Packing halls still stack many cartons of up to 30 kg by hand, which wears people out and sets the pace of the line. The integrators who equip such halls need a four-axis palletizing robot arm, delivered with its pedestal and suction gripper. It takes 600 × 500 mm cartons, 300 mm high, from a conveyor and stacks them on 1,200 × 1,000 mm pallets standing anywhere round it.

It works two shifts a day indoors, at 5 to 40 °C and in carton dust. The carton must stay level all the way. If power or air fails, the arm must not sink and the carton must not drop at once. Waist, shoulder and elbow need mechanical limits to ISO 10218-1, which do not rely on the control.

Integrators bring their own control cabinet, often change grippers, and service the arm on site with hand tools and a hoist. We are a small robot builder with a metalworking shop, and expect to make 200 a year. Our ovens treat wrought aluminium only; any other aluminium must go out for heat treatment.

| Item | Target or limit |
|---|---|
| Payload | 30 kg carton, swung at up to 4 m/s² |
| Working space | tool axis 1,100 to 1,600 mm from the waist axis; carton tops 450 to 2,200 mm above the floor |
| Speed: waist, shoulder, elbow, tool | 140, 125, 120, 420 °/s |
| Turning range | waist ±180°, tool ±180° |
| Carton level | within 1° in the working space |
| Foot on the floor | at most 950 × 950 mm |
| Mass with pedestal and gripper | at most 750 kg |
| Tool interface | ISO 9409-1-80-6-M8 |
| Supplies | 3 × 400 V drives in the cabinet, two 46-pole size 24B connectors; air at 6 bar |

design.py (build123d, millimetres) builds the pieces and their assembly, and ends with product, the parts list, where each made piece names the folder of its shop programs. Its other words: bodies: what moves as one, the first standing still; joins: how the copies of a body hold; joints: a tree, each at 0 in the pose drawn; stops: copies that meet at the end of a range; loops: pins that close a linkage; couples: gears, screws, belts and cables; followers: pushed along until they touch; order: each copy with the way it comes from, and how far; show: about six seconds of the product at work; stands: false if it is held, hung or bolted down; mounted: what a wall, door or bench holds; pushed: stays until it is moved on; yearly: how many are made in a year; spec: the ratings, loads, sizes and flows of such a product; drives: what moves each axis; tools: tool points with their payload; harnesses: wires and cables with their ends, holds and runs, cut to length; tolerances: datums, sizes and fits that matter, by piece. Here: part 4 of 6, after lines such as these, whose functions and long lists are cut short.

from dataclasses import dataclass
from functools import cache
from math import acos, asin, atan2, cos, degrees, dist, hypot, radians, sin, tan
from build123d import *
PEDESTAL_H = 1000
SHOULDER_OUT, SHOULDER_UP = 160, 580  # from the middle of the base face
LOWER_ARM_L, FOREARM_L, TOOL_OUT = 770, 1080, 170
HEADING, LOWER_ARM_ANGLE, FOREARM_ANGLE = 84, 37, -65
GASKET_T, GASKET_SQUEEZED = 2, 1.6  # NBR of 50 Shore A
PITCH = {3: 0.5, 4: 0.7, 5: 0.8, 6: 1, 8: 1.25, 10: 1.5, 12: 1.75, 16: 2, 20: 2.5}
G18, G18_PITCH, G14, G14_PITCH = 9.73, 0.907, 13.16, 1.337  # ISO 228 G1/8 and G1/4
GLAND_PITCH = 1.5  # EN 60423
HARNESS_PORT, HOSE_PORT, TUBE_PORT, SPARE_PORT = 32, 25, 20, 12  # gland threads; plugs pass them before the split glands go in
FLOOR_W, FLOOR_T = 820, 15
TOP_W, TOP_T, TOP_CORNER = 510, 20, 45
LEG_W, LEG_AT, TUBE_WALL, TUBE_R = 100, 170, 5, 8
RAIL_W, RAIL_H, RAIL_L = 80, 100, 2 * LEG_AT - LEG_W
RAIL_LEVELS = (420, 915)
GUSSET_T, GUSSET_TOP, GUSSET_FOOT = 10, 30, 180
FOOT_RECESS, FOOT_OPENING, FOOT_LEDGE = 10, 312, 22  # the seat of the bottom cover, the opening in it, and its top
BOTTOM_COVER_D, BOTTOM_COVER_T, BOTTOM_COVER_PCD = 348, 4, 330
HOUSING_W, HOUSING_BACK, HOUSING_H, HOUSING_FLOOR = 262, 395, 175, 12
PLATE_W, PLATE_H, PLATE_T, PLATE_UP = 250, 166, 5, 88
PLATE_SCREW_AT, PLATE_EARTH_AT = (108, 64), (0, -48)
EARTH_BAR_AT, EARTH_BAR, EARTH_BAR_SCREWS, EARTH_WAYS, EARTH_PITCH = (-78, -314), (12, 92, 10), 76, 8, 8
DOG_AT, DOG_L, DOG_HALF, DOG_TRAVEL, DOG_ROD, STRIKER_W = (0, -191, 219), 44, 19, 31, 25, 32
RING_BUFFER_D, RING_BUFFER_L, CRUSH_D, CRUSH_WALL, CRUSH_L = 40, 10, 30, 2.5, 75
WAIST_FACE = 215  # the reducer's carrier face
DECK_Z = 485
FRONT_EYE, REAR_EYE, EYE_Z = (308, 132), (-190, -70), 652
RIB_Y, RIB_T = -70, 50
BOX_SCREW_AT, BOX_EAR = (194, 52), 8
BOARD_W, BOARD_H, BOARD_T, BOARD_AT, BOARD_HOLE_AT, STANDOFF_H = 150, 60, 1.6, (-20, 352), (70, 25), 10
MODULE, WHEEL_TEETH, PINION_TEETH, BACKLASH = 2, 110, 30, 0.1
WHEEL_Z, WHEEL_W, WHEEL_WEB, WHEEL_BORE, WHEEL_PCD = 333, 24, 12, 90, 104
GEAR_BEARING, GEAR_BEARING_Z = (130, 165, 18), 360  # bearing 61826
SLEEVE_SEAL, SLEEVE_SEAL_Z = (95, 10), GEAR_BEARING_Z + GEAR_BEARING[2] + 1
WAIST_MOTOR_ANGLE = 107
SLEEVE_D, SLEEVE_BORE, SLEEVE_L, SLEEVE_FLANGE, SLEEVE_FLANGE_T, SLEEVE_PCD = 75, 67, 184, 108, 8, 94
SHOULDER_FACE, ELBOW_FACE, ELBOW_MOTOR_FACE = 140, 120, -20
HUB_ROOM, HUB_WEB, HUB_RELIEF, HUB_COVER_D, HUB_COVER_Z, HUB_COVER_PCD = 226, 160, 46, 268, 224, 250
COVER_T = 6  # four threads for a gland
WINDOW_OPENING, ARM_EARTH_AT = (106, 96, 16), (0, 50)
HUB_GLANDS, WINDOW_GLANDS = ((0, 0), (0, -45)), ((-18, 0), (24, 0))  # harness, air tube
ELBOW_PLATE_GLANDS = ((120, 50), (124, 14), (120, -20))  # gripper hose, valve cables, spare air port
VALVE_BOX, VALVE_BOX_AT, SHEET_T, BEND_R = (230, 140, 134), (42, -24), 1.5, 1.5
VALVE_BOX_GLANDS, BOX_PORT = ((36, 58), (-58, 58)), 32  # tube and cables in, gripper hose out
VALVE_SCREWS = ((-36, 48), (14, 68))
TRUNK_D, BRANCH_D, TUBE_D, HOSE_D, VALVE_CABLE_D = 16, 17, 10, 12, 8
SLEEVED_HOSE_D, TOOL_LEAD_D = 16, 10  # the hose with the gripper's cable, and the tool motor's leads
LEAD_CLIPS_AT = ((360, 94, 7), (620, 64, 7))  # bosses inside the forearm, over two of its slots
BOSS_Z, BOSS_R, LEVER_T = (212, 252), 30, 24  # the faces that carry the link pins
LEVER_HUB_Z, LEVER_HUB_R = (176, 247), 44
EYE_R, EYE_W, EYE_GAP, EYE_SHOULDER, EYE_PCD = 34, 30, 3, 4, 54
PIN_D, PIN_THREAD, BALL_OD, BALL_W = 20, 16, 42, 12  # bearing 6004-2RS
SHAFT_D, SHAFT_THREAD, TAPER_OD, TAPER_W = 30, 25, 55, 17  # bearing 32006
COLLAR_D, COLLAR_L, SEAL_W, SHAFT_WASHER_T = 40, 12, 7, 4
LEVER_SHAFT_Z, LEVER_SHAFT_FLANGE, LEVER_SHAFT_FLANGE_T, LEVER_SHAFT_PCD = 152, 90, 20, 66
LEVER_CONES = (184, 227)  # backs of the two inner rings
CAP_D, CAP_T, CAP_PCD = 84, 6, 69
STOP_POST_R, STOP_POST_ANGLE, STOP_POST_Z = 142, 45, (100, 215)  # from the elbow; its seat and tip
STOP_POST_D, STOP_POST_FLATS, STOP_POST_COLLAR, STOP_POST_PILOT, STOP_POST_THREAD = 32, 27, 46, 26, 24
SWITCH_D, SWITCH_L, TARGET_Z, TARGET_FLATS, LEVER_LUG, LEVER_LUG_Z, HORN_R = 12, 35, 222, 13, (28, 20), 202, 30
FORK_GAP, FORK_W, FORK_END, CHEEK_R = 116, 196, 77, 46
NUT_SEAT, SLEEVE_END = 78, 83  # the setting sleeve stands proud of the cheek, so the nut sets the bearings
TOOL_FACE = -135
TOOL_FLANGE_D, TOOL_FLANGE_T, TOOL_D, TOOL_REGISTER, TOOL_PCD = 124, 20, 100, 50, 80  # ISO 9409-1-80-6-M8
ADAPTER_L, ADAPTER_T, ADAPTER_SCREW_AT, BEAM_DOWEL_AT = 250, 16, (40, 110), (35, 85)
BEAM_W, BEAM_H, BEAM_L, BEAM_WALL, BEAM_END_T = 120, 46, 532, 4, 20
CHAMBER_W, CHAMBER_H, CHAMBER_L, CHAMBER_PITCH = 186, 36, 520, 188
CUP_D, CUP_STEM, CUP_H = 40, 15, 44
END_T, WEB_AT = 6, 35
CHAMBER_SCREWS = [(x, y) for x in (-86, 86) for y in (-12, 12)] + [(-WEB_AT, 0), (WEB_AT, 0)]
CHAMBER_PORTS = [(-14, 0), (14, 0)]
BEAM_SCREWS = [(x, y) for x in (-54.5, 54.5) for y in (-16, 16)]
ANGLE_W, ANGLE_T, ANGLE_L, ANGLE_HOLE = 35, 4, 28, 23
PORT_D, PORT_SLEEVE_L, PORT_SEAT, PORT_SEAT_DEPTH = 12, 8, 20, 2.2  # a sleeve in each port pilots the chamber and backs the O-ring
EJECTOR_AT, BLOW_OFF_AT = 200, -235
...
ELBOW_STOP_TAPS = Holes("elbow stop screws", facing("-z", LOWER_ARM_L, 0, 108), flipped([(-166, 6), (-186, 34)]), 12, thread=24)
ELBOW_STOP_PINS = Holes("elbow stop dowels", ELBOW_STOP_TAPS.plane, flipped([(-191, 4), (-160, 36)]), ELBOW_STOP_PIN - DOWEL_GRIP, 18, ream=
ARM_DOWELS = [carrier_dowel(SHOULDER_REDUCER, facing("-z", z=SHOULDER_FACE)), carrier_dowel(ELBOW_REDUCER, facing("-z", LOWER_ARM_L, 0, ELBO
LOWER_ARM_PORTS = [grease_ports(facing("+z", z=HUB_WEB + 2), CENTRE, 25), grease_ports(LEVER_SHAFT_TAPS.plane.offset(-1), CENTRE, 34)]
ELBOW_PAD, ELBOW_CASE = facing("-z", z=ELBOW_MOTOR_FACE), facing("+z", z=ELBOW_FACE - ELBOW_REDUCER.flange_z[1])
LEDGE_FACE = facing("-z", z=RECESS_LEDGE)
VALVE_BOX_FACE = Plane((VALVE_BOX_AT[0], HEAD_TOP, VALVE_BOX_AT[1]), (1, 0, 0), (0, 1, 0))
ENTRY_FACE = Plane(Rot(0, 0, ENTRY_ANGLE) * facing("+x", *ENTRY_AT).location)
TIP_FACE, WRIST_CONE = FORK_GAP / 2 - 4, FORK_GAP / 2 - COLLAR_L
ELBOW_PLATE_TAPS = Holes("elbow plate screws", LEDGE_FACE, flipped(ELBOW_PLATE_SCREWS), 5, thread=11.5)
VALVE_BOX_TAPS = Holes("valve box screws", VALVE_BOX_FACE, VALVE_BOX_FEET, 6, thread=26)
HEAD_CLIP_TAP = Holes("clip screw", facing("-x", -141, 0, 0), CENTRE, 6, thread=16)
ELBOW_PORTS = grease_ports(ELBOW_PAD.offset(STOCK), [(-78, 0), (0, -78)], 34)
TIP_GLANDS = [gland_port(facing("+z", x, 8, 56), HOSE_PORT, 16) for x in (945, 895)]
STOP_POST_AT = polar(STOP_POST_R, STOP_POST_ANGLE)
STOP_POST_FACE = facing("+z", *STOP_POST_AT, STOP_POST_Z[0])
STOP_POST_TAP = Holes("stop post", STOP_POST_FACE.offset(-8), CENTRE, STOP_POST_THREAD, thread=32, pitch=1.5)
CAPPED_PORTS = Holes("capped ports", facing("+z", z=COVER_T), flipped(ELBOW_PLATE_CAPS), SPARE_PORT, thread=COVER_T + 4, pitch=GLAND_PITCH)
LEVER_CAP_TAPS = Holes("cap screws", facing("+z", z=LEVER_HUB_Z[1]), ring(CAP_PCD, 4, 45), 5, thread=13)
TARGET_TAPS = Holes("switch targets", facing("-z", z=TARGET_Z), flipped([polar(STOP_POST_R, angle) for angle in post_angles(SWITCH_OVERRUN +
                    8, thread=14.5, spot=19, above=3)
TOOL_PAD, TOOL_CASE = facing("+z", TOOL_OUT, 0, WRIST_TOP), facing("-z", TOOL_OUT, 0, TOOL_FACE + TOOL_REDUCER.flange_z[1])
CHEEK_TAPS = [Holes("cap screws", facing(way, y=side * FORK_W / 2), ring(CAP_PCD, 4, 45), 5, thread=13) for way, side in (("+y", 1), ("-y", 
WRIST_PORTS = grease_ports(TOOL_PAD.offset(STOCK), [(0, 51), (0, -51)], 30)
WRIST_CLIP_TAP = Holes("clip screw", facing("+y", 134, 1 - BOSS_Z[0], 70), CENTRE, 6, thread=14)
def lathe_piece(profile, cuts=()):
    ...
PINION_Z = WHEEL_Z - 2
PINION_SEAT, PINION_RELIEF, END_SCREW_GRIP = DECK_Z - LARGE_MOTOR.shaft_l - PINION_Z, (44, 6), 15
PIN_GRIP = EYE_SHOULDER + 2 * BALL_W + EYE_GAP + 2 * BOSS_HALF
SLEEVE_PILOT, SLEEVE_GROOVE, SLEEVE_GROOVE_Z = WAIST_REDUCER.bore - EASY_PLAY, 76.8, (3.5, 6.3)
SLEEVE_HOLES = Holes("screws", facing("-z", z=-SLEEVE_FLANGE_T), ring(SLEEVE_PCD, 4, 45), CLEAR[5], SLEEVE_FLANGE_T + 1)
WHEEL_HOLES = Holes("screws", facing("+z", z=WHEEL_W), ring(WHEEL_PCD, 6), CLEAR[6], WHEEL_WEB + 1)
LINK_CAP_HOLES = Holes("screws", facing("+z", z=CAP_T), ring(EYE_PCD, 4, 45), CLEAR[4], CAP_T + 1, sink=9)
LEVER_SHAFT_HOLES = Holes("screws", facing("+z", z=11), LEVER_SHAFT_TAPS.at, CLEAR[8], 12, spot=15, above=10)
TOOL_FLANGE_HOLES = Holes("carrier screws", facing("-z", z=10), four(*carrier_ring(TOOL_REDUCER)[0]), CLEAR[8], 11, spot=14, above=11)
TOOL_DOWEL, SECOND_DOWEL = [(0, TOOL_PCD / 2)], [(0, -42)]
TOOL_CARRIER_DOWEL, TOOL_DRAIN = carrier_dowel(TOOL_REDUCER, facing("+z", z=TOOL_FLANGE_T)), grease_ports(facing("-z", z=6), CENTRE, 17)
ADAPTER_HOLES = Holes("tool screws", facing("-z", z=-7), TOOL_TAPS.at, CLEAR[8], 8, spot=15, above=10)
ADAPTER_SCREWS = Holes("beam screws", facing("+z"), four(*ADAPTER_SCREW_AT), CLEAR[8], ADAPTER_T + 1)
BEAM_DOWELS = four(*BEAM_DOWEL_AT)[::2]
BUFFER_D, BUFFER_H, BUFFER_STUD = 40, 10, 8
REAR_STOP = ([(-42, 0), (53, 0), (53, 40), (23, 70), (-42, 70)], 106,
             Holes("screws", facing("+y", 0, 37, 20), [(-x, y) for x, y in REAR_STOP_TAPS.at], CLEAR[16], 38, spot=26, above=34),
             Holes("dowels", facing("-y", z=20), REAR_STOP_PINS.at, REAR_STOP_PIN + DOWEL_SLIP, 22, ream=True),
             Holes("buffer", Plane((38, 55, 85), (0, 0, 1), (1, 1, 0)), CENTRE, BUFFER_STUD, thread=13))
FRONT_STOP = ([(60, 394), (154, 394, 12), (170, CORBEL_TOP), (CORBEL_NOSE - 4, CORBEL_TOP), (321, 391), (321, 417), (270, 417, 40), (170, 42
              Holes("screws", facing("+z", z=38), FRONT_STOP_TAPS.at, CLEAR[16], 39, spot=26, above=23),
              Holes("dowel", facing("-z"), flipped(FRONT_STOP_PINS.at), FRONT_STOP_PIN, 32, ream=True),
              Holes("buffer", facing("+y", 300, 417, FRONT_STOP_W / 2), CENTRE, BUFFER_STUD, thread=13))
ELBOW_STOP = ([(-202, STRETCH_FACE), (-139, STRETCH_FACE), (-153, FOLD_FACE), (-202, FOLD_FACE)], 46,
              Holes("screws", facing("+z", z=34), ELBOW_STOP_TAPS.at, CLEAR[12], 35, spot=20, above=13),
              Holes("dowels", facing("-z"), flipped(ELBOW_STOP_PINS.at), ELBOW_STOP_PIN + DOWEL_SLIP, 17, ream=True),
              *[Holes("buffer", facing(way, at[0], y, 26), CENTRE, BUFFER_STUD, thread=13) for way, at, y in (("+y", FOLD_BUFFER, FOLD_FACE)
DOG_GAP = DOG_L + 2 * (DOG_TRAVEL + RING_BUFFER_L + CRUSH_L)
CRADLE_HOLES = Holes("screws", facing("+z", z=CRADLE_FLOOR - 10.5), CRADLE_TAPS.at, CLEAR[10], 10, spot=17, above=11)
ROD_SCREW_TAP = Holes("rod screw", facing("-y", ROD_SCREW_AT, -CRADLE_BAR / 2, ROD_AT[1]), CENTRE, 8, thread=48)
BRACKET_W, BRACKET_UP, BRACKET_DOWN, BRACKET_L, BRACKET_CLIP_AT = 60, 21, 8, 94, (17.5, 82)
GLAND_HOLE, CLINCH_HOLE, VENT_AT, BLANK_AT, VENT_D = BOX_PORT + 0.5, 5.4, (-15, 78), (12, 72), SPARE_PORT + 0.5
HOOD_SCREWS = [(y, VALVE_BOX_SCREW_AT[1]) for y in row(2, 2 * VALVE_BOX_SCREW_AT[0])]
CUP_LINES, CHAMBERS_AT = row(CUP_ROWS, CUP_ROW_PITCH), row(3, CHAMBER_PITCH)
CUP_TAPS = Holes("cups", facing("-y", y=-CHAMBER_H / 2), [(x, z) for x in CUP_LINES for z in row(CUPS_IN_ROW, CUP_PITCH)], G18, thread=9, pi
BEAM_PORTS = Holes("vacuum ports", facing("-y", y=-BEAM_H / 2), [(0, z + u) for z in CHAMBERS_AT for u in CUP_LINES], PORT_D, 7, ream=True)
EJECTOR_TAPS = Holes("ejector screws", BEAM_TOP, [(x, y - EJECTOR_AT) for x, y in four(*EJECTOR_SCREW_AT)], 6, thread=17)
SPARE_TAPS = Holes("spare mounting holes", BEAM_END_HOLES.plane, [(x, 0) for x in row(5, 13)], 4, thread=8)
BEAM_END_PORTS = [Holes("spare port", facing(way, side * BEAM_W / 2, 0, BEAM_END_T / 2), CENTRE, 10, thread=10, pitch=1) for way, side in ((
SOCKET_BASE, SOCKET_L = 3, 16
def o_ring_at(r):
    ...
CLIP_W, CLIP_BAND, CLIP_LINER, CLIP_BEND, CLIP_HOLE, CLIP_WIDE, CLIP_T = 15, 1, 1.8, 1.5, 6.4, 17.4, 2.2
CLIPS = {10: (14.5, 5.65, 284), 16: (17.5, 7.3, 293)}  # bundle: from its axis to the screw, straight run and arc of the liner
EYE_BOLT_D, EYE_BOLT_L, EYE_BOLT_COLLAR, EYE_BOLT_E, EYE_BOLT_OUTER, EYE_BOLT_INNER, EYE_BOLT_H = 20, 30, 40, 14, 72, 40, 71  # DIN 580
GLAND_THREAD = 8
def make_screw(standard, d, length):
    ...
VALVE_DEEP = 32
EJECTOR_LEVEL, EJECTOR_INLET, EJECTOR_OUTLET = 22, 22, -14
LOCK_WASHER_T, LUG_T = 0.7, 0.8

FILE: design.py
def make_cup_stem():
    with BuildPart() as stem:
        turned([(0, -CUP_STEM - 8), (4.5, -CUP_STEM - 8), (4.5, -CUP_STEM), (6, -CUP_STEM), (6, 0), (G18 / 2, 0), (G18 / 2, 7), (0, 7)])
        prism(hexagon(14), -6, 0)
        bored(3, -CUP_STEM - 8, 7)  # the flow valve's ball and seat are left out
    return stem.part


def make_suction_cup():
    r, top = CUP_D / 2, -CUP_STEM
    folds = [(10, -7), (r - 3, -12, 1.2), (12, -17.5), (r - 1.5, -24, 1.2), (12.5, -30), (r - 1, -35.5, 1.2), (15, -39)]
    inside = [(x - 3.5, z) for x, z, *_ in folds[:0:-1]]
    return lathe_piece([(p[0], top + p[1], *p[2:]) for p in [(4.5, 0), (10, 0), *folds, (r, -CUP_H), (r - 2, -CUP_H), *inside, (4.5, -8)]])


# ---------------------------------------------------------------- Frames of the links
FLIP, ON_GASKET = Rot(180, 0, 0), Pos(0, 0, GASKET_SQUEEZED)
BASE = Pos(0, 0, PEDESTAL_H)
TURRET = BASE * Rot(0, 0, HEADING)
SHOULDER = TURRET * Pos(SHOULDER_OUT, 0, SHOULDER_UP) * Rot(90, 0, 0)
LOWER_ARM = SHOULDER * Rot(0, 0, LOWER_ARM_ANGLE)
ELBOW = SHOULDER * Pos(*polar(LOWER_ARM_L, LOWER_ARM_ANGLE))
FOREARM = ELBOW * Rot(0, 0, FOREARM_ANGLE)
PIVOT = ELBOW * Pos(*polar(FOREARM_L, FOREARM_ANGLE))
WRIST = PIVOT * Rot(-90, 0, 0)
TOOL = WRIST * Pos(TOOL_OUT, 0, TOOL_FACE - TOOL_FLANGE_T) * Rot(0, 0, -HEADING)
REAR_LINK = SHOULDER * Pos(*REAR_PIN, BOSS_Z[0] - EYE_GAP) * Rot(0, 0, LOWER_ARM_ANGLE) * FLIP
FRONT_LINK = ELBOW * Pos(*FRONT_PIN, BOSS_Z[1] + EYE_GAP) * Rot(0, 0, FOREARM_ANGLE)
EYES = [REAR_LINK, REAR_LINK * Pos(LOWER_ARM_L, 0), FRONT_LINK, FRONT_LINK * Pos(FOREARM_L, 0)]
PLATE, LID, BOTTOM_COVER = (BASE * face.location * ON_GASKET for face in (REAR_FACE, LID_TAPS.plane, BOTTOM_SEAT.plane))
SOCKETS = [PLATE * Pos(*at, PLATE_T) for at in SOCKETS_AT]
BASE_CLIP, EARTH = BASE * Pos(*flipped(FLOOR_TAPS.at)[0], FOOT_LEDGE) * Rot(0, 0, 180), BASE * Pos(*EARTH_BAR_AT, HOUSING_FLOOR + 2)
EARTH_SCREWS = [EARTH * Pos(0, y, EARTH_BAR[2] + LOCK_WASHER_T) for y in row(2, EARTH_BAR_SCREWS)]
EARTH_STUD, EARTH_NUT = PLATE * Pos(*PLATE_EARTH_AT, -LUG_T - LOCK_WASHER_T) * FLIP, PLATE * Pos(*PLATE_EARTH_AT, PLATE_T + LUG_T + LOCK_WASHER_T)
DOG_TRACK, CRADLE = BASE * facing("+x", *DOG_AT).location, BASE * CRADLE_FACE.location
HUB_COVER, WINDOW = (LOWER_ARM * taps.plane.location * ON_GASKET for taps in (HUB_COVER_TAPS, WINDOW_TAPS))
ARM_COVER_SCREWS = [cover * Pos(*at, COVER_T + LOCK_WASHER_T) for cover, taps in ((HUB_COVER, HUB_COVER_TAPS), (WINDOW, WINDOW_TAPS)) for at in taps.at]
ARM_EARTH = LOWER_ARM * Pos(*ARM_EARTH_AT, HUB_WEB + LUG_T + LOCK_WASHER_T)
POST_TIP = FOREARM * Pos(*STOP_POST_AT, STOP_POST_Z[1])
ELBOW_PLATE, BOX = FOREARM * LEDGE_FACE.location, FOREARM * VALVE_BOX_FACE.location
VALVE = BOX * facing("+y", y=SHEET_T - VALVE_BOX[1] / 2).location
VALVE_PORTS = [VALVE * Pos(-x, y, VALVE_DEEP) for x, y in VALVE_BOX_GLANDS]
BOX_GLANDS = [BOX * facing("+y", x, VALVE_BOX[1] / 2, z).location for x, z in VALVE_BOX_GLANDS]
BOX_ENDS = [BOX * Rot(0, 0, turn) * facing("+x", VALVE_BOX[0] / 2).location for turn in (0, 180)]
PLATE_GLANDS = [ELBOW_PLATE * Pos(*at, COVER_T) for at in flipped(ELBOW_PLATE_GLANDS)]
HUB_PORTS, WINDOW_PORTS = ([cover * Pos(*at, COVER_T) for at in ports] for cover, ports in ((HUB_COVER, HUB_GLANDS), (WINDOW, WINDOW_GLANDS)))
WING_PORTS, TIP_PORTS = [TURRET * port.plane.location for port in TURRET_GLANDS], [FOREARM * port.plane.location for port in TIP_GLANDS]
WAIST_CLIP = TURRET * BRACKET_FACE.location * facing("+y", BRACKET_CLIP_AT[0], BRACKET_UP, -BRACKET_CLIP_AT[1]).location
ENTRY = FOREARM * ENTRY_FACE.location
POST_CLIP, HEAD_CLIP, WRIST_CLIP = (frame * tap.places()[0] * Rot(0, 0, turn) for frame, tap, turn in ((SHOULDER, POST_CLIP_TAP, 90), (FOREARM, HEAD_CLIP_TAP, -90), (WRIST, WRIST_CLIP_TAP, 45)))
LEAD_CLIPS = [FOREARM * facing("-y", *at).location * Rot(0, 0, -90) for at in LEAD_CLIPS_AT]
STOPS = [TURRET * facing("-y", REAR_STOP_TAPS.plane.origin.X, RIB_Y + 20, EYE_Z).location, TURRET * FRONT_STOP_TAPS.plane.location, LOWER_ARM * ELBOW_STOP_TAPS.plane.location]
BEAM = TOOL * Pos(0, 0, -ADAPTER_T - BEAM_H / 2) * Rot(90, 0, 0)
CHAMBERS = [TOOL * facing("+x", 0, y, -ADAPTER_T - BEAM_H - CHAMBER_H / 2).location for y in CHAMBERS_AT]
CHAMBER_ENDS = [chamber * Rot(0, turn, 0) * Pos(0, 0, CHAMBER_L / 2) for turn in (0, 180) for chamber in CHAMBERS]
BEAM_ENDS = [BEAM * Rot(0, turn, 0) * Pos(0, 0, BEAM_L / 2) for turn in (0, 180)]
ANGLES = [TOOL * Rot(0, 0, turn) * facing("-y", BEAM_W / 2, y + u, -ADAPTER_T - BEAM_H).location for turn in (0, 180) for y in CHAMBERS_AT for u in (-WEB_AT, WEB_AT)]
CUPS = [chamber * at * FLIP for chamber in CHAMBERS for at in CUP_TAPS.places()]
EJECTOR = TOOL * Pos(0, EJECTOR_AT, -ADAPTER_T)
EJECTOR_PORT, BLOW_OFF_PORT = (EJECTOR * facing("-x", -EJECTOR_BODY[0] / 2, y, EJECTOR_LEVEL).location for y in (EJECTOR_INLET, EJECTOR_OUTLET))
BLOW_OFF = [BLOW_OFF_PORT, TOOL * Pos(0, BLOW_OFF_AT, -ADAPTER_T) * Rot(0, 0, 115)]
STAY = TOOL * Pos(STAY_AT, CHAMBERS_AT[-1] + WEB_AT + STAY_SCREWS[0][1], -ADAPTER_T - BEAM_H) * Rot(0, 0, 180)
STAY_CLIP = STAY * facing("-y").location * Pos(*STAY_CLIP_AT) * Rot(0, 0, 90 + HOSE_RISE)


@dataclass
class Drive:
    motor: Motor
    reducer: Reducer
    motor_at: Location
    case_at: Location
    carrier_at: Location
    plug_turns: tuple

    def plugs(self):
        return [self.motor_at * Plane((self.motor.frame / 2 + SOCKET_BASE, y, z), (0, 0, -1), (1, 0, 0)).location * Rot(0, 0, turn)
                for (_, z, y), turn in zip(self.motor.sockets, self.plug_turns)]

    def motor_z(self):
        return round((self.case_at.inverse() * self.motor_at).position.Z, 3)


DRIVES = {
    "Waist": Drive(LARGE_MOTOR, WAIST_REDUCER, TURRET * WAIST_PAD.location * Rot(0, 0, 90), TURRET * Pos(0, 0, WAIST_FACE), BASE * Pos(0, 0, WAIST_FACE), (-20, 40)),
    "Shoulder": Drive(LARGE_MOTOR, SHOULDER_REDUCER, TURRET * SHOULDER_PAD.location * Rot(0, 0, -90), SHOULDER * Pos(0, 0, SHOULDER_FACE) * FLIP, LOWER_ARM * Pos(0, 0, SHOULDER_FACE) * FLIP, (95, 65)),
    "Elbow": Drive(ELBOW_MOTOR, ELBOW_REDUCER, FOREARM * ELBOW_PAD.location * Rot(0, 0, -90), FOREARM * Pos(0, 0, ELBOW_FACE) * FLIP, LOWER_ARM * Pos(LOWER_ARM_L, 0, ELBOW_FACE) * FLIP, (0, 0)),
    "Tool": Drive(TOOL_MOTOR, TOOL_REDUCER, WRIST * TOOL_PAD.location * Rot(0, 0, -90), WRIST * Pos(TOOL_OUT, 0, TOOL_FACE), TOOL * Pos(0, 0, TOOL_FLANGE_T), (-90, -90))}
MESH = Rot(0, 0, WAIST_MOTOR_ANGLE)  # a tooth of the centre gear points at the pinion
PINION_TURN = Rot(0, 0, WAIST_MOTOR_ANGLE - 90 + 180 / PINION_TEETH)


def on(frame, holes, lift=0):
    return [frame * at for at in holes.places(lift)]


CLIP_SIZES = {"Harness clip": TRUNK_D, "Tube clip": TUBE_D, "Hose clip": SLEEVED_HOSE_D}


def clip_at(name, screw):
    return screw * Pos(CLIPS[CLIP_SIZES[name]][0], 0) * Rot(0, 0, 180)


def clip(name, *screws):
    bands = [clip_at(name, screw) for screw in screws]
    return {name: bands, f"{name} liner": bands, "Clip screw": [screw * Pos(0, 0, CLIP_T) for screw in screws]}


def bolted_clip(name, screw, sheet):
    """On sheet metal the screw comes from behind, and a nut holds the clip."""
    bands = [clip_at(name, screw)]
    return {name: bands, f"{name} liner": bands, "Bracket clip screw": [screw * Pos(0, 0, -sheet) * FLIP], "Bracket clip nut": [screw * Pos(0, 0, CLIP_T) * Rot(0, 0, 30)]}


def stator_side(name):
    """Motor, reducer case and what fastens them."""
    d = DRIVES[name]
    m, (pcd, count, _) = d.motor, d.reducer.case_screws
    return {f"{name} motor": [d.motor_at], f"{name} motor screw": [d.motor_at * Pos(*at, m.flange_t) for at in ring(m.pcd, 4, 45)],
            f"{name} power plug": d.plugs()[:1], f"{name} encoder plug": d.plugs()[1:],
            f"{name} motor O-ring": [d.motor_at * Pos(0, 0, -MOTOR_SEAL_DEEP / 2)], f"{name} reducer case": [d.case_at], f"{name} O-ring": [d.case_at * Pos(0, 0, o_ring_at(d.reducer))],
            f"{name} case screw": [d.case_at * Pos(*at, d.reducer.flange_z[0]) * FLIP for at in ring(pcd, count, 180 / count)]}


def rotor_side(name, turn=Rot()):
    d = DRIVES[name]
    return {f"{name} rotor": [d.motor_at * turn], f"{name} shaft screw": [d.motor_at * Pos(0, 0, -d.motor.shaft_l - END_SCREW_GRIP) * FLIP]}


def input_side(name):
    return {**rotor_side(name), f"{name} reducer input": [DRIVES[name].motor_at * Pos(0, 0, -DRIVES[name].motor_z())]}


def pin_side(eyes):
    back = -EYE_GAP - 2 * BOSS_HALF
    return {"Link pin": [eye * Pos(0, 0, back + PIN_GRIP) * FLIP for eye in eyes], "Link spacer": [eye * Pos(0, 0, -EYE_GAP) for eye in eyes],
            "Link bearing inner ring": [eye * Pos(0, 0, EYE_SHOULDER + k * BALL_W) for eye in eyes for k in (0, 1)],
            "Link washer": [eye * Pos(0, 0, back) * FLIP for eye in eyes], "Link nut": [eye * Pos(0, 0, back - 3) * FLIP for eye in eyes]}


def eye_side(eyes):
    return {"Link bearing outer ring": [eye * Pos(0, 0, EYE_SHOULDER + k * BALL_W) for eye in eyes for k in (0, 1)], "Link cap": [eye * Pos(0, 0, EYE_W) for eye in eyes],
            "Link cap screw": [at for eye in eyes for at in on(eye * Pos(0, 0, EYE_W), LINK_CAP_HOLES)]}


WRIST_SIDES = [PIVOT * FLIP, PIVOT]
WRIST_BEARINGS = [side * Pos(0, 0, WRIST_CONE - TAPER_W) for side in WRIST_SIDES]
LEVER_BEARINGS = [ELBOW * Pos(0, 0, LEVER_CONES[0] + TAPER_W) * FLIP, ELBOW * Pos(0, 0, LEVER_CONES[1] - TAPER_W)]
LEVER_SHAFT_AT = LOWER_ARM * Pos(LOWER_ARM_L, 0, LEVER_SHAFT_Z)

# Where each copy of each piece stands, by the body that carries it
LAYOUT = {
    "frame": {
        "Floor plate": [Pos()], "Leg": [Rot(0, 0, 90 * k) * Pos(LEG_AT, LEG_AT, FLOOR_T) for k in range(4)],
        "Rail": [Rot(0, 0, 90 * k) * Plane((-RAIL_L / 2, LEG_AT, z), (0, 0, 1), (1, 0, 0)).location for k in range(4) for z in RAIL_LEVELS],
        "Gusset": [Rot(0, 0, 90 * k) * facing("-y", LEG_AT + LEG_W / 2, y + GUSSET_T / 2, FLOOR_T).location for k in range(4) for y in (LEG_AT, -LEG_AT)],
        "Top plate": [BASE * Pos(0, 0, -TOP_T)], "Base dowel": [BASE * Pos(*at, -15) for at in FOOT_DOWELS],
        "Base": [BASE], "Base washer": on(BASE, FOOT_HOLES), "Base bolt": on(BASE, FOOT_HOLES, 3),
        "Bottom gasket": [BASE * BOTTOM_SEAT.plane.location], "Bottom cover": [BOTTOM_COVER], "Bottom cover screw": on(BASE, BOTTOM_TAPS, GASKET_SQUEEZED + BOTTOM_COVER_T),
        "Lid gasket": [BASE * LID_TAPS.plane.location], "Base lid": [LID], "Base lid screw": on(LID, LID_HOLES), "Plate gasket": [BASE * REAR_FACE.location],
        "Connector plate": [PLATE], "Cover screw": on(BASE, PLATE_TAPS, GASKET_SQUEEZED + PLATE_T), "Panel socket": SOCKETS, "Plug hood": SOCKETS, "Socket screw": on(PLATE, SOCKET_TAPS, 4),
        **clip("Harness clip", BASE_CLIP), "Earth bar": [EARTH], "Earth screw": [*EARTH_SCREWS, EARTH_STUD], "Earth nut": [EARTH_NUT],
        "Earth lock washer": [*EARTH_SCREWS, EARTH_STUD, EARTH_NUT],
        "Dog cradle": [CRADLE], "Cradle dowel": on(BASE, CRADLE_PINS, -22), "Cradle screw": on(CRADLE, CRADLE_HOLES), "Dog pin": [DOG_TRACK], "Dog pin screw": on(CRADLE, ROD_SCREW_TAP),
        "Crush tube": [DOG_TRACK * Pos(0, 0, z) for z in row(2, DOG_GAP - CRUSH_L)],
        "Dog buffer": [DOG_TRACK * Pos(0, 0, z) for z in (CRUSH_L - DOG_GAP / 2, DOG_GAP / 2 - CRUSH_L - RING_BUFFER_L)],
        "Carrier dowel": on(BASE, WAIST_DOWEL, -10), "Port O-ring": on(BASE, DRAIN_WELL, PORT_SEAT_DEPTH / 2), "Grease plug": on(BASE, WAIST_DRAIN),
        "Sleeve bush": [DRIVES["Waist"].carrier_at * end for end in (Pos(0, 0, SLEEVE_L), Pos(0, 0, -SLEEVE_FLANGE_T) * FLIP)],
        "Waist reducer carrier": [DRIVES["Waist"].carrier_at], "Waist carrier screw": on(BASE, WAIST_CARRIER_SEATS),
        "Sleeve O-ring": [DRIVES["Waist"].carrier_at * Pos(0, 0, sum(SLEEVE_GROOVE_Z) / 2)],
        "Cable sleeve": [DRIVES["Waist"].carrier_at], "Sleeve screw": on(DRIVES["Waist"].carrier_at, SLEEVE_HOLES)},
    "waist dog": {"Waist dog": [BASE * Pos(*DOG_AT)]},
    "turret": {
        "Turret": [TURRET], **stator_side("Waist"), **stator_side("Shoulder"), "Sleeve seal": [TURRET * Pos(0, 0, SLEEVE_SEAL_Z + SLEEVE_SEAL[1]) * FLIP],
        "Gear bearing outer ring": [TURRET * Pos(0, 0, GEAR_BEARING_Z)],
        "Link post": [SHOULDER], "Post screw": on(SHOULDER, POST_HOLES), "Post dowel": on(TURRET, POST_PINS, -15), **pin_side(EYES[:1]),
        "Rear box gasket": [TURRET * BOX_FACE.location], "Rear box": [TURRET * BOX_FACE.location * ON_GASKET], "Rear box screw": on(TURRET, BOX_TAPS, GASKET_SQUEEZED + BOX_EAR),
        "Battery board": [TURRET * BOARD_FACE.location * Pos(0, 0, STANDOFF_H)], "Standoff": on(TURRET, BOARD_TAPS), "Board screw": on(TURRET, BOARD_TAPS, STANDOFF_H + BOARD_T),
        "Cable bracket": [TURRET * BRACKET_FACE.location], "Bracket screw": on(TURRET, BRACKET_TAPS, SHEET_T),
        **bolted_clip("Harness clip", WAIST_CLIP, SHEET_T),
        "Eye bolt": [at * Rot(0, 0, 55) for at in on(TURRET, EYE_TAPS)], "Grease plug": [at for ports in TURRET_PORTS for at in on(TURRET, ports)],
        "Rear stop": STOPS[:1], "Rear stop screw": on(STOPS[0], REAR_STOP[2]), "Front stop": STOPS[1:2], "Front stop screw": on(STOPS[1], FRONT_STOP[2]),
        "Rear stop dowel": on(TURRET, REAR_STOP_PINS, -20), "Front stop dowel": on(TURRET, FRONT_STOP_PINS, -40), "Buffer": on(STOPS[0], REAR_STOP[4]) + on(STOPS[1], FRONT_STOP[4]),
        "Harness gland": WING_PORTS, **clip("Tube clip", POST_CLIP)},
    "waist rotor": {**rotor_side("Waist", PINION_TURN), "Waist pinion": [DRIVES["Waist"].motor_at * Pos(0, 0, PINION_Z - DECK_Z) * PINION_TURN]},
    "centre gear": {"Waist reducer input": [DRIVES["Waist"].case_at * MESH], "Centre gear": [TURRET * Pos(0, 0, WHEEL_Z) * MESH],
                    "Centre gear screw": on(TURRET * Pos(0, 0, WHEEL_Z) * MESH, WHEEL_HOLES), "Gear bearing inner ring": [TURRET * Pos(0, 0, GEAR_BEARING_Z)]},
    "shoulder rotor": input_side("Shoulder"),
    "lower arm": {
        "Lower arm": [LOWER_ARM], "Shoulder reducer carrier": [DRIVES["Shoulder"].carrier_at], "Elbow reducer carrier": [DRIVES["Elbow"].carrier_at],
        "Shoulder carrier washer": on(LOWER_ARM, SHOULDER_CARRIER_HOLES), "Shoulder carrier screw": on(LOWER_ARM, SHOULDER_CARRIER_HOLES, 2.5),
        "Elbow carrier washer": on(LOWER_ARM, ELBOW_CARRIER_HOLES), "Elbow carrier screw": on(LOWER_ARM, ELBOW_CARRIER_HOLES, 2),
        "Carrier O-ring": [DRIVES[name].carrier_at * Pos(0, 0, -CARRIER_SEAL_DEEP / 2) for name in ("Shoulder", "Elbow")],
        "Hub gasket": [LOWER_ARM * HUB_COVER_TAPS.plane.location], "Window gasket": [LOWER_ARM * WINDOW_FACE.location], "Hub cover": [HUB_COVER], "Window cover": [WINDOW],
        "Arm cover screw": ARM_COVER_SCREWS, "Earth lock washer": [ARM_EARTH, *ARM_COVER_SCREWS], "Arm earth screw": [ARM_EARTH],
        "Harness gland": [HUB_PORTS[0], WINDOW_PORTS[0]], "Tube gland": [HUB_PORTS[1], WINDOW_PORTS[1]],
        "Grease plug": [at for port in LOWER_ARM_PORTS for at in on(LOWER_ARM, port)],
        "Elbow stop": STOPS[2:], "Elbow stop screw": on(STOPS[2], ELBOW_STOP[2]), "Elbow stop dowel": on(LOWER_ARM, ELBOW_STOP_PINS, -15),
        "Buffer": [at for taps in ELBOW_STOP[4:] for at in on(STOPS[2], taps)], "Carrier dowel": [at for hole in ARM_DOWELS for at in on(LOWER_ARM, hole, -10)],
        "Lever shaft": [LEVER_SHAFT_AT], "Lever shaft screw": on(LEVER_SHAFT_AT, LEVER_SHAFT_HOLES), "Seal collar": [ELBOW * Pos(0, 0, LEVER_CONES[0] - COLLAR_L)],
        "Taper bearing cone": LEVER_BEARINGS, "Shaft washer": [ELBOW * Pos(0, 0, LEVER_CONES[1])], "Shaft nut": [ELBOW * Pos(0, 0, LEVER_CONES[1] + SHAFT_WASHER_T)]},
    "forearm": {
        "Forearm": [FOREARM], **stator_side("Elbow"), "Grease plug": on(FOREARM, ELBOW_PORTS),
        "Elbow plate": [ELBOW_PLATE], "Elbow plate screw": on(FOREARM, ELBOW_PLATE_TAPS, COVER_T), "Harness gland": [ENTRY],
        "Hose gland": [PLATE_GLANDS[0], TIP_PORTS[1]], "Lead gland": TIP_PORTS[:1], "Valve cable gland": PLATE_GLANDS[1:2], "Box tube gland": BOX_GLANDS[:1], "Box hose gland": BOX_GLANDS[1:],
        "Gland nut": [at * Pos(0, 0, -SHEET_T) * FLIP for at in BOX_GLANDS], "Box vent": [BOX_ENDS[0] * Pos(*VENT_AT)],
        "Box blanking plug": [BOX_ENDS[0] * Pos(*BLANK_AT)], "Small gland nut": [BOX_ENDS[0] * Pos(*at, -SHEET_T) * FLIP for at in (VENT_AT, BLANK_AT)], "Port cap": on(ELBOW_PLATE, CAPPED_PORTS),
        "Stop post": [FOREARM * STOP_POST_FACE.location * FLIP], "Post buffer": [POST_TIP * Pos(0, 0, -RING_BUFFER_L - 1)], "Limit switch": [POST_TIP],
        "Valve box": [BOX], "Valve box hood": [BOX], "Valve box screw": on(FOREARM, VALVE_BOX_TAPS, SHEET_T),
        "Clinch nut": [end * Pos(*at, -2 * SHEET_T) * FLIP for end in BOX_ENDS for at in HOOD_SCREWS], "Hood screw": [end * Pos(*at) for end in BOX_ENDS for at in HOOD_SCREWS],
        "Solenoid valve": [VALVE], "Valve screw": [VALVE * Pos(-x, y, -SHEET_T) * FLIP for x, y in VALVE_SCREWS],
        "Push-in fitting": [VALVE_PORTS[0], PLATE_GLANDS[2]], "Hose fitting": VALVE_PORTS[1:],  # the one on the elbow plate is a spare
        **clip("Tube clip", HEAD_CLIP, *LEAD_CLIPS),
        "Taper bearing cup": WRIST_BEARINGS, "Pivot seal": [side * Pos(0, 0, TIP_FACE) * FLIP for side in WRIST_SIDES]},
    "elbow rotor": input_side("Elbow"),
    "lever": {"Lever": [ELBOW], "Taper bearing cup": LEVER_BEARINGS, "Pivot seal": [ELBOW * Pos(0, 0, LEVER_HUB_Z[0])],
              "Pivot cap": [ELBOW * LEVER_CAP_TAPS.plane.location], "Pivot cap screw": on(ELBOW, LEVER_CAP_TAPS, CAP_T), "Switch target": on(ELBOW, TARGET_TAPS), **pin_side(EYES[1:3])},
    "rear link": {"Rear link": [REAR_LINK], **eye_side(EYES[:2])},
    "front link": {"Front link": [FRONT_LINK], **eye_side(EYES[2:])},
    "wrist": {
        "Wrist housing": [WRIST], **stator_side("Tool"), "Grease plug": on(WRIST, WRIST_PORTS), **pin_side(EYES[3:]),
        "Wrist shaft": [PIVOT * Pos(0, 0, -NUT_SEAT)], "Taper bearing cone": WRIST_BEARINGS,
        "Seal collar": [WRIST_SIDES[0] * Pos(0, 0, WRIST_CONE)], "Setting sleeve": [PIVOT * Pos(0, 0, WRIST_CONE)],
        "Shaft nut": [PIVOT * Pos(0, 0, SLEEVE_END)],
        "Pivot cap": [side * Pos(0, 0, FORK_W / 2) for side in WRIST_SIDES], "Pivot cap screw": [at for taps in CHEEK_TAPS for at in on(WRIST, taps, CAP_T)],
        **clip("Hose clip", WRIST_CLIP)},
    "tool rotor": input_side("Tool"),
    "gripper": {
        "Tool reducer carrier": [DRIVES["Tool"].carrier_at], "Tool flange": [TOOL], "Tool carrier screw": on(TOOL, TOOL_FLANGE_HOLES), "Tool dowel": [TOOL * Pos(*TOOL_DOWEL[0], -12)],
        "Carrier O-ring": [DRIVES["Tool"].carrier_at * Pos(0, 0, -CARRIER_SEAL_DEEP / 2)],
        "Gripper adapter": [TOOL], "Adapter screw": on(TOOL, ADAPTER_HOLES), "Centring ring": [TOOL], "Gripper beam": [BEAM], "Beam screw": on(TOOL, ADAPTER_SCREWS),
        "Flange dowel": [at * Rot(0, 0, FLANGE_DOWEL_ANGLE) for at in on(TOOL, TOOL_CARRIER_DOWEL, -6)], "Grease plug": on(TOOL, TOOL_DRAIN), "Beam dowel": [TOOL * Pos(*at, -ADAPTER_T - 12) for at in BEAM_DOWELS],
        "Ejector screw": on(BEAM, EJECTOR_TAPS, EJECTOR_FOOT_T), "Ejector O-ring": [EJECTOR * Pos(0, 0, PORT_SEAT_DEPTH / 2)], "Port sleeve": on(BEAM, BEAM_PORTS, -BEAM_WALL),
        "Beam gasket": BEAM_ENDS, "Beam end": [end * Pos(0, 0, GASKET_SQUEEZED) for end in BEAM_ENDS],
        "Beam end screw": [end * Pos(*at, GASKET_SQUEEZED + BEAM_END_T) for end in BEAM_ENDS for at in BEAM_SCREWS],
        "Blanking screw": [at for end in BEAM_ENDS for at in on(end, SPARE_TAPS, GASKET_SQUEEZED)], "Ejector": [EJECTOR], "Hose fitting": [EJECTOR_PORT], "Elbow fitting": BLOW_OFF,
        "Hose stay": [STAY], "Stay screw": [STAY * Pos(*at, STAY_T) for at in STAY_SCREWS], **bolted_clip("Hose clip", STAY_CLIP, STAY_T),
        "Suction chamber": CHAMBERS, "Chamber gasket": CHAMBER_ENDS, "Chamber end": [end * Pos(0, 0, GASKET_SQUEEZED) for end in CHAMBER_ENDS],
        "Chamber end screw": [end * Pos(*at, GASKET_SQUEEZED + END_T) for end in CHAMBER_ENDS for at in CHAMBER_SCREWS],
        "Screw plug": [end * Pos(*at, GASKET_SQUEEZED + END_T) for end in CHAMBER_ENDS for at in CHAMBER_PORTS]
        + [at for end in BEAM_ENDS for port in BEAM_END_PORTS for at in on(end * Pos(0, 0, GASKET_SQUEEZED), port)],
        "Slot strip": [CHAMBERS[0] * Rot(0, 0, 180) * Pos(CHAMBER_W / 2, 0), CHAMBERS[-1] * Pos(CHAMBER_W / 2, 0)],
        "Port O-ring": [chamber * facing("+y", x, (CHAMBER_H - PORT_SEAT_DEPTH) / 2).location for chamber in CHAMBERS for x in CUP_LINES],
        "Gripper angle": ANGLES, "Angle foot screw": [at * facing("+y", ANGLE_HOLE, ANGLE_T).location for at in ANGLES],
        "Angle side screw": [at * facing("+x", ANGLE_T, ANGLE_HOLE).location for at in ANGLES], "Cup stem": CUPS, "Suction cup": CUPS}}

# Cap screws are class 12.9; every screw but the earth screws goes in with medium threadlocker
SCREWS = {
    "Base bolt": ("ISO4762", 16, 45), "Base lid screw": ("ISO4762", 6, 60), "Cover screw": ("ISO7380", 6, 16), "Bottom cover screw": ("ISO7380", 6, 16), "Socket screw": ("ISO4762", 4, 8),
    "Clip screw": ("ISO4762", 6, 12), "Bracket clip screw": ("ISO7380", 6, 12), "Earth screw": ("ISO4762", 6, 20), "Sleeve screw": ("ISO4762", 5, 16), "Centre gear screw": ("ISO4762", 6, 25),
    "Waist carrier screw": ("ISO4762", 16, 45), "Waist case screw": ("ISO4762", 12, 45), "Waist motor screw": ("ISO4762", 12, 40), "Waist shaft screw": ("ISO4762", 12, 40),
    "Shoulder carrier screw": ("ISO4762", 12, 40), "Shoulder case screw": ("ISO4762", 12, 50), "Shoulder motor screw": ("ISO4762", 12, 35), "Shoulder shaft screw": ("ISO4762", 12, 40),
    "Elbow carrier screw": ("ISO4762", 10, 50), "Elbow case screw": ("ISO4762", 8, 40), "Elbow motor screw": ("ISO4762", 8, 25), "Elbow shaft screw": ("ISO4762", 8, 30),
    "Tool carrier screw": ("ISO4762", 8, 20), "Tool case screw": ("ISO4762", 6, 35), "Tool motor screw": ("ISO4762", 5, 16), "Tool shaft screw": ("ISO4762", 6, 25),
    "Post screw": ("ISO4762", 12, 45), "Rear box screw": ("ISO4762", 6, 20), "Board screw": ("ISO4762", 3, 6), "Bracket screw": ("ISO4762", 5, 10),
    "Rear stop screw": ("ISO4762", 16, 65), "Front stop screw": ("ISO4762", 16, 65), "Elbow stop screw": ("ISO4762", 12, 55), "Arm cover screw": ("ISO7380", 6, 20),
    "Lever shaft screw": ("ISO4762", 8, 25), "Elbow plate screw": ("ISO4762", 5, 16), "Valve box screw": ("ISO4762", 6, 12), "Hood screw": ("ISO7380", 4, 8),
    "Valve screw": ("ISO7380", 4, 8), "Pivot cap screw": ("ISO10642", 5, 16), "Link cap screw": ("ISO10642", 4, 16), "Adapter screw": ("ISO4762", 8, 20),
    "Beam screw": ("ISO4762", 8, 30), "Beam end screw": ("ISO4762", 5, 30), "Blanking screw": ("ISO7380", 4, 6), "Chamber end screw": ("ISO4762", 5, 16), "Angle foot screw": ("ISO4762", 6, 16),
    "Angle side screw": ("ISO4762", 6, 16), "Ejector screw": ("ISO4762", 6, 16), "Stay screw": ("ISO4762", 6, 12), "Arm earth screw": ("ISO4762", 6, 12),
    "Cradle screw": ("ISO4762", 10, 25), "Dog pin screw": ("ISO4762", 8, 45)}


def placed(name, piece=None):
    piece = make_screw(*SCREWS[name]) if piece is None else piece
    return [at * piece for body in LAYOUT.values() for at in body.get(name, [])]


# ---------------------------------------------------------------- Parts list
ORANGE, GRAPHITE, BLACK, PALE, RED = "#d9783f paint", "#55565c paint", "#121214 paint", "#cfd3d6 paint", "#9c2433 paint"
# Between pouring and machining the A356 castings go out to a heat treater for T6 (8 h at 535 C, hot-water quench, 5 h at 155 C; yield 165 MPa),
# as the shop ages wrought alloys only; the 42CrMo4 bar is bought quenched and tempered
A356, S235, AL6061, AL6063 = "aluminium A356", "mild steel S235", "aluminium 6061-T6", "aluminium 6063-T6"
GEAR_STEEL, SHAFT_STEEL = "case-hardening steel 16MnCr5", "alloy steel 42CrMo4"
MADE = {
    **{name: (S235, BLACK) for name in ("Floor plate", "Leg", "Rail", "Gusset", "Top plate")},
    **{name: (A356, ORANGE) for name in ("Turret", "Rear box", "Lower arm", "Forearm", "Lever", "Rear link", "Front link", "Wrist housing")},
    "Link post": ("ductile iron", ORANGE),  # its slim neck anchors both parallelograms; EN-GJS-500-7 as cast
    **{name: ("aluminium 5052-H32", ORANGE) for name in ("Hub cover", "Window cover", "Elbow plate")},
    **{name: (AL6061, "#303134 paint") for name in ("Rear stop", "Front stop", "Elbow stop", "Gripper adapter")},
    **{name: (AL6063, "aluminium") for name in ("Gripper beam", "Suction chamber", "Gripper angle")},
    "Base": ("cast iron", GRAPHITE), "Base lid": (A356, GRAPHITE), "Connector plate": (S235, GRAPHITE),
    "Cable sleeve": ("steel C45", "steel"), "Centre gear": (GEAR_STEEL, "steel"), "Waist pinion": (GEAR_STEEL, "steel"), "Seal collar": ("steel C45", "steel"), "Setting sleeve": (SHAFT_STEEL, "steel"),
    "Link pin": (SHAFT_STEEL, "blackened steel"), "Lever shaft": (SHAFT_STEEL, "blackened steel"), "Wrist shaft": (SHAFT_STEEL, "blackened steel"),
    "Link spacer": ("steel C45", "blackened steel"), "Tool flange": ("steel C45", "blackened steel"), "Link cap": (AL6061, ORANGE), "Pivot cap": (AL6061, ORANGE),
    "Cable bracket": ("steel DC01", "zinc steel"), "Valve box": ("steel DC01", PALE), "Valve box hood": ("steel DC01", PALE), "Battery board": ("FR4", "green plastic"),
    "Beam end": (AL6061, RED), "Chamber end": (AL6061, RED), "Beam gasket": ("rubber NBR", "black rubber"), "Chamber gasket": ("rubber NBR", "black rubber"),
    "Slot strip": ("PVC", "#b02a3c plastic"), "Waist dog": (SHAFT_STEEL, "blackened steel"), "Centring ring": (AL6061, "aluminium"),
    "Dog cradle": ("structural steel S355", "blackened steel"), "Dog pin": (SHAFT_STEEL, "blackened steel"), "Crush tube": (AL6063, "aluminium"), "Stop post": (SHAFT_STEEL, "blackened steel"),
    "Bottom cover": ("aluminium 5052-H32", "aluminium"), "Hose stay": ("steel DC01", "zinc steel"),
    **{f"{name} gasket": ("rubber NBR", "black rubber") for name in ("Bottom", "Lid", "Plate", "Rear box", "Hub", "Window")}}


def thread(male, d, start, end, pitch=0):
    return {"male": male, "d": d, "pitch": pitch or PITCH[d], "from": list(start), "to": list(end)}


def stud(d, length, pitch=0):
    return [thread(True, d, (0, 0, 0), (0, 0, -length), pitch)]


def taps(d, points, z0, z1, pitch=0):
    return [thread(False, d, (*at, z0), (*at, z1), pitch) for at in points]


def bought(name, finish, grams, threads=(), material="steel"):
    return {"bought": name, "finish": finish, "material": material, "grams": grams, "threads": list(threads)}

def drive_pieces(name, motor_name, motor_grams, reducer_name, reducer_grams, case_finish="steel"):
    m, r = DRIVES[name].motor, DRIVES[name].reducer
    hollow, out = r is WAIST_REDUCER, m.frame / 2 + SOCKET_BASE
    motor_name += " with 24 V spring brake for 1.2 x that torque, 17-bit multi-turn absolute encoder and shaft seal"
    plugs = {f"{name} {use} plug": bought(f"angled circular {use} plug, keyed, M{d} coupling nut", "#33362c paint", 5 * d, taps(d, CENTRE, 1, SOCKET_L, 1), "aluminium")
             for use, (d, _, _) in zip(("power", "encoder"), m.sockets)}
    return {f"{name} motor": bought(motor_name, "#232326 paint", 0.78 * motor_grams, [thread(True, d, (out, y, z), (out + SOCKET_L, y, z), 1) for d, z, y in m.sockets]),
            f"{name} rotor": bought(motor_name, "steel", 0.22 * motor_grams, taps(m.end_screw, CENTRE, -m.shaft_l, 2.5 * m.end_screw - m.shaft_l)), **plugs,
            f"{name} reducer case": bought(reducer_name, case_finish, 0.36 * reducer_grams),
            f"{name} reducer carrier": bought(reducer_name, "steel", 0.6 * reducer_grams,
                                              taps(r.carrier_screws[2], carrier_ring(r), 0, 1.75 * r.carrier_screws[2]) + taps(5, SLEEVE_HOLES.at, 0, 12) * hollow),
            f"{name} reducer input": bought(reducer_name, "steel", 0.04 * reducer_grams, taps(6, WHEEL_HOLES.at, INPUT_HUB_Z[1], INPUT_HUB_Z[1] - 16) * hollow),
            f"{name} O-ring": {"bought": f"ORING {r.pilot - 5}x3"}, f"{name} motor O-ring": {"bought": f"ORING {round(m.spigot)}x1.5"}}


def gland_piece(d, cable, finish="nickel", material="brass", kind="split cable gland"):
    return bought(f"{kind} M{d} x 1.5 for {cable} mm, {material}", finish, d * (2 if material == "brass" else 0.6), stud(d, GLAND_THREAD, GLAND_PITCH), material)


TAPER, CONNECTOR = "taper roller bearing 32006, 30 x 55 x 17", "heavy-duty connector size 24B, 46 pins 16 A 500 V and leading earth contact, lever-locked housing and hood"
CUP = "bellows suction cup 40 mm, 2.5 folds, G1/8 male with thread seal and screen, 3 mm flow valve that shuts above 20 l/min, 26 N at half vacuum"
LINK_BEARING, THIN_BEARING = "deep groove ball bearing 6004-2RS, 20 x 42 x 12, sealed and greased for life", "thin-section ball bearing 61826, 130 x 165 x 18"
PIECES = {
    **{name: {"folder": name.lower().replace(" ", "_"), "material": material, "finish": finish} for name, (material, finish) in MADE.items()},
    **{name: {"bought": f"{standard} M{d}x{length}"} for name, (standard, d, length) in SCREWS.items()},
    **drive_pieces("Waist", "AC servo motor 180 frame 400 V 3.5 kW 16.7 N m 2000 rpm (3000 at most)", 19500, "hollow cycloidal reducer, RV-200C class, ratio 34.86, 1960 N m, tilting moment 8820 N m", 55600),
    **drive_pieces("Shoulder", "AC servo motor 180 frame 400 V 4.5 kW 21.5 N m 2000 rpm (3000 at most)", 22500, "cycloidal reducer, RV-260N class, ratio 141, 2550 N m", 30000),
    **drive_pieces("Elbow", "AC servo motor 130 frame 400 V 2.4 kW 11.5 N m 2000 rpm (3000 at most)", 10500, "cycloidal reducer, RV-125N class, ratio 145, 1225 N m", 14000),
    **drive_pieces("Tool", "AC servo motor 80 frame 400 V 750 W 2.4 N m 3000 rpm (5000 at most)", 3500, "cycloidal reducer, RV-20E class, ratio 57, 167 N m", 4700, ORANGE),
    "Base dowel": {"bought": "ISO2338 12x30"}, "Post dowel": {"bought": "ISO2338 8x30"}, "Tool dowel": {"bought": "ISO2338 8x24"}, "Beam dowel": {"bought": "ISO2338 8x24"},
    "Carrier dowel": bought("hardened diamond dowel pin 10 x 20: shank 10 m6 x 10, head 9.96 with lands of 2", "ground steel", 10),  # pressed in with its lands across the radius
    "Flange dowel": bought("hardened diamond dowel pin 6 x 12: shank 6 m6 x 6, head 5.96 with lands of 2", "ground steel", 2), "Earth nut": {"bought": "ISO4032 M6"},
    **{name: bought(f"hardened dowel pin ISO 8734, {size}", "ground steel", grams)
       for name, size, grams in (("Front stop dowel", "20 x 70", 172), ("Rear stop dowel", "12 x 40", 35), ("Elbow stop dowel", "10 x 30", 18), ("Cradle dowel", "16 x 40", 63))},
    "Port sleeve": bought("slotted spring bush 12 x 10 x 8", "zinc steel", 2), "Earth bar": bought("earth terminal bar, 8 ways to 10 mm2, brass", "brass", 77, material="brass"),
    **{name: bought("polyurethane buffer ring 40 x 10, grips a 25 mm rod, 95 Shore A", "#d8b23a plastic", 9, material="polyurethane") for name in ("Dog buffer", "Post buffer")},
    "Limit switch": bought("inductive proximity switch M12 x 1 x 35, flush, 4 mm, two-wire, normally closed, 24 V DC 0.1 A, with its lead", "nickel", 20, stud(SWITCH_D, SWITCH_L, 1), "brass"),
    "Switch target": {"bought": "ISO4017 M8x12"},
    **{name: bought("blanking plug M12 x 1.5, nylon", finish, 2, stud(SPARE_PORT, GLAND_THREAD, GLAND_PITCH), "nylon")
       for name, finish in (("Port cap", "#d8a23a plastic"), ("Box blanking plug", "black plastic"))},
    "Sleeve bush": bought("push-in cable bush for a 67 mm bore, rounded throat, nylon", "white plastic", 14, material="nylon"),
    "Base washer": {"bought": "ISO7089 M16"}, "Link washer": {"bought": "ISO7089 M16"}, "Shaft washer": bought("washer DIN 1441, 26 x 40 x 4", "zinc steel", 23),
    "Shoulder carrier washer": {"bought": "ISO7089 M12"}, "Elbow carrier washer": {"bought": "ISO7089 M10"},  # hardened, 300 HV
    "Shaft nut": bought("self-locking slotted nut GUK M25 x 1.5", "zinc steel", 40, taps(SHAFT_THREAD, CENTRE, 0, 10.5, 1.5)),
    "Link nut": {"bought": "ISO7040 M16"}, "Clinch nut": {"bought": "CLINCH M4"}, "Bracket clip nut": {"bought": "ISO4032 M6"},
    "Link bearing inner ring": bought(LINK_BEARING, "ground steel", 21), "Link bearing outer ring": bought(LINK_BEARING, "ground steel", 48),
    "Gear bearing inner ring": bought(THIN_BEARING, "ground steel", 340), "Gear bearing outer ring": bought(THIN_BEARING, "ground steel", 590),
    "Port O-ring": {"bought": "ORING 12x3"}, "Carrier O-ring": {"bought": "ORING 60x2"}, "Sleeve O-ring": {"bought": "ORING 76x2"}, "Ejector O-ring": {"bought": "ORING 24x3"},
    "Taper bearing cup": bought(TAPER, "ground steel", 50), "Taper bearing cone": bought(TAPER, "ground steel", 120),
    "Sleeve seal": bought("rotary shaft seal 75 x 95 x 10, type A, nbr", "black rubber", 45, material="rubber"),
    "Pivot seal": bought("rotary shaft seal 40 x 55 x 7, type A, nbr", "black rubber", 18, material="rubber"),
    "Panel socket": bought(CONNECTOR, "#9a9da3 paint", 330, material="aluminium"), "Plug hood": bought(CONNECTOR, "#9a9da3 paint", 420, material="aluminium"),
    "Eye bolt": bought("eye bolt DIN580 M20, 1200 kg, steel C15E, zinc-plated", "zinc steel", 419, stud(EYE_BOLT_D, EYE_BOLT_L)),
    "Earth lock washer": bought("toothed lock washer DIN 6797 A 6.4, spring steel", "zinc steel", 0.3),
    "Screw plug": bought("screw plug DIN908 M10x1 with captive NBR seal, steel, hexagon socket 5", "zinc steel", 7, stud(10, 8, 1)),
    "Grease plug": bought("socket plug M10 x 1 x 8, steel, with thread sealant", "zinc steel", 4, stud(10, 8, 1)),
    "Buffer": bought("polyurethane stop buffer 40 x 10, 95 Shore A, M8 stud", "#d8b23a plastic", 35, stud(BUFFER_STUD, 10), "polyurethane"),
    "Standoff": bought("male-female hexagon standoff M3 x 10 + 6, 5.5 across flats, brass", "brass", 2, stud(3, 6) + taps(3, CENTRE, STANDOFF_H, 4), "brass"),
    **{name + part: bought(f"P-clip {d} mm, band 15 wide, rubber-lined steel, M6", finish, grams, material=material)
       for name, d in CLIP_SIZES.items() for part, finish, grams, material in (("", "zinc steel", 11, "steel"), (" liner", "black rubber", 2, "rubber"))},
    "Harness gland": gland_piece(HARNESS_PORT, BRANCH_D), "Tube gland": gland_piece(TUBE_PORT, TUBE_D, kind="cable gland"), "Hose gland": gland_piece(HOSE_PORT, SLEEVED_HOSE_D),
    "Lead gland": gland_piece(HOSE_PORT, TOOL_LEAD_D), "Valve cable gland": gland_piece(TUBE_PORT, VALVE_CABLE_D),
    "Box tube gland": gland_piece(BOX_PORT, f"{TUBE_D} and {VALVE_CABLE_D}", "black plastic", "nylon"), "Box hose gland": gland_piece(BOX_PORT, SLEEVED_HOSE_D, "black plastic", "nylon"),
    "Gland nut": bought(f"gland locknut M{BOX_PORT} x 1.5", "black plastic", 6, taps(BOX_PORT, CENTRE, 0, 6, GLAND_PITCH), "nylon"),
    "Small gland nut": bought("gland locknut M12 x 1.5", "nickel", 4, taps(12, CENTRE, 0, 5, GLAND_PITCH), "brass"),
    "Box vent": bought("breather silencer M12 x 1.5", "white plastic", 12, stud(12, GLAND_THREAD, GLAND_PITCH), "nylon"),
    "Solenoid valve": bought("pneumatic solenoid valve 2/2, G1/4, 24 V DC 3 W, open at rest, M12 socket", "aluminium", 320,
                             taps(G14, [(-x, y) for x, y in VALVE_BOX_GLANDS], VALVE_DEEP, VALVE_DEEP - 10, G14_PITCH) + taps(4, [(-x, y) for x, y in VALVE_SCREWS], 0, 8), "aluminium"),
    "Push-in fitting": bought("push-in pneumatic fitting G1/4, 10 mm tube, straight, 10 bar", "nickel", 28, stud(G14, 7, G14_PITCH), "brass"),
    "Hose fitting": bought("push-in pneumatic fitting G1/4, 12 mm tube, straight, 10 bar", "nickel", 34, stud(G14, 7, G14_PITCH), "brass"),
    "Ejector": bought("multi-stage vacuum ejector unit 24 V DC 4 W, M12 socket, with latching suction valve, blow-off valve, non-return valve, filter, silencer, vacuum switch and "
                      "supply pressure switch; takes 450 l/min at 5 bar, draws 660 l/min at -20 kPa and 420 at -30", "aluminium", 950,
                      [thread(False, G14, *[(x - EJECTOR_BODY[0] / 2, y, EJECTOR_LEVEL) for x in (0, 10)], G14_PITCH) for y in (EJECTOR_INLET, EJECTOR_OUTLET)], "aluminium"),
    "Elbow fitting": bought("push-in pneumatic swivel elbow G1/4, 10 mm tube, 10 bar", "black plastic", 32, stud(G14, 7, G14_PITCH), "brass"),
    "Cup stem": bought(CUP, "aluminium", 6, stud(G18, -7, G18_PITCH), "aluminium"), "Suction cup": bought(CUP, "#e8b410 plastic", 10, material="rubber")}
for painted in ("Pivot cap screw", "Link cap screw", "Arm cover screw", "Tool case screw", "Rear box screw"):
    PIECES[painted]["finish"] = ORANGE
PIECES["Base bolt"]["finish"] = PIECES["Base washer"]["finish"] = "blackened steel"
PIECES["Stop post"]["threads"] = [thread(True, STOP_POST_THREAD, (0, 0, 10), (0, 0, 32), STOP_POST_TAP.pitch)]
PIECES["Forearm"]["threads"] = taps(STOP_POST_THREAD, [STOP_POST_AT], STOP_POST_Z[0] - 8, STOP_POST_Z[0] - 36, STOP_POST_TAP.pitch)


def copies(name, body=None):
    """The names of a piece's copies, all or on one body."""
    owners = [owner for owner, pieces in LAYOUT.items() for _ in pieces.get(name, [])]
    return [f"{name}-{k}" for k, owner in enumerate(owners, 1) if body in (None, owner)]


def point(frame, x=0, y=0, z=0):
    return [round(v, 4) for v in (frame * Pos(x, y, z)).position]


def way(frame, x=0, y=0, z=1):
    return [round(v, 7) for v in ((frame * Pos(x, y, z)).position - frame.position).normalized()]


UP, DOWN, RIGHT, LEFT, BACK = [0, 0, 1], [0, 0, -1], way(SHOULDER), way(SHOULDER * FLIP), way(TURRET, -1, 0, 0)

# ---------------------------------------------------------------- Joins and joints
LEGS = copies("Leg")
PRESSED = {"Top plate-1": ["Base dowel"], "Base-1": ["Cradle dowel"], "Dog pin-1": ["Dog buffer"], "Stop post-1": ["Post buffer"], "Cable sleeve-1": ["Sleeve bush"], "Centre gear-1": ["Gear bearing inner ring"],
           "Turret-1": ["Post dowel", "Front stop dowel", "Rear stop dowel"], "Lower arm-1": ["Elbow stop dowel"], "Tool flange-1": ["Tool dowel", "Flange dowel"],
           "Gripper beam-1": ["Beam dowel", "Port sleeve"]}
JOINS = [
    *[[leg, plate, "weld"] for leg in LEGS for plate in ("Floor plate-1", "Top plate-1")],
    *[[rail, LEGS[(k // 2 + end) % 4], "weld"] for k, rail in enumerate(copies("Rail")) for end in (0, 1)],
    *[[gusset, other, "weld"] for k, gusset in enumerate(copies("Gusset")) for other in (LEGS[(k // 2 - k % 2) % 4], "Floor plate-1", "Top plate-1")],
    *[[dowel, host, "press"] for host, names in PRESSED.items() for name in names for dowel in copies(name)],
    *[[dowel, host, "press"] for body, host in (("frame", "Base-1"), ("lower arm", "Lower arm-1")) for dowel in copies("Carrier dowel", body)],
    *[[part, host, "press"] for body, host in (("forearm", "Forearm-1"), ("lever", "Lever-1")) for name in ("Taper bearing cup", "Pivot seal") for part in copies(name, body)],
    *[[nut, "Valve box-1", "press"] for nut in copies("Clinch nut")], ["Sleeve seal-1", "Turret-1", "press"]]


def hinge(name, carrier, moved, frame, *limits):
    return {"name": name, "type": "hinge", "on": carrier, "moves": moved, "at": point(frame), "axis": way(frame), **({"range": list(limits)} if limits else {})}


ELBOW_ANGLE = FOREARM_ANGLE - LOWER_ARM_ANGLE
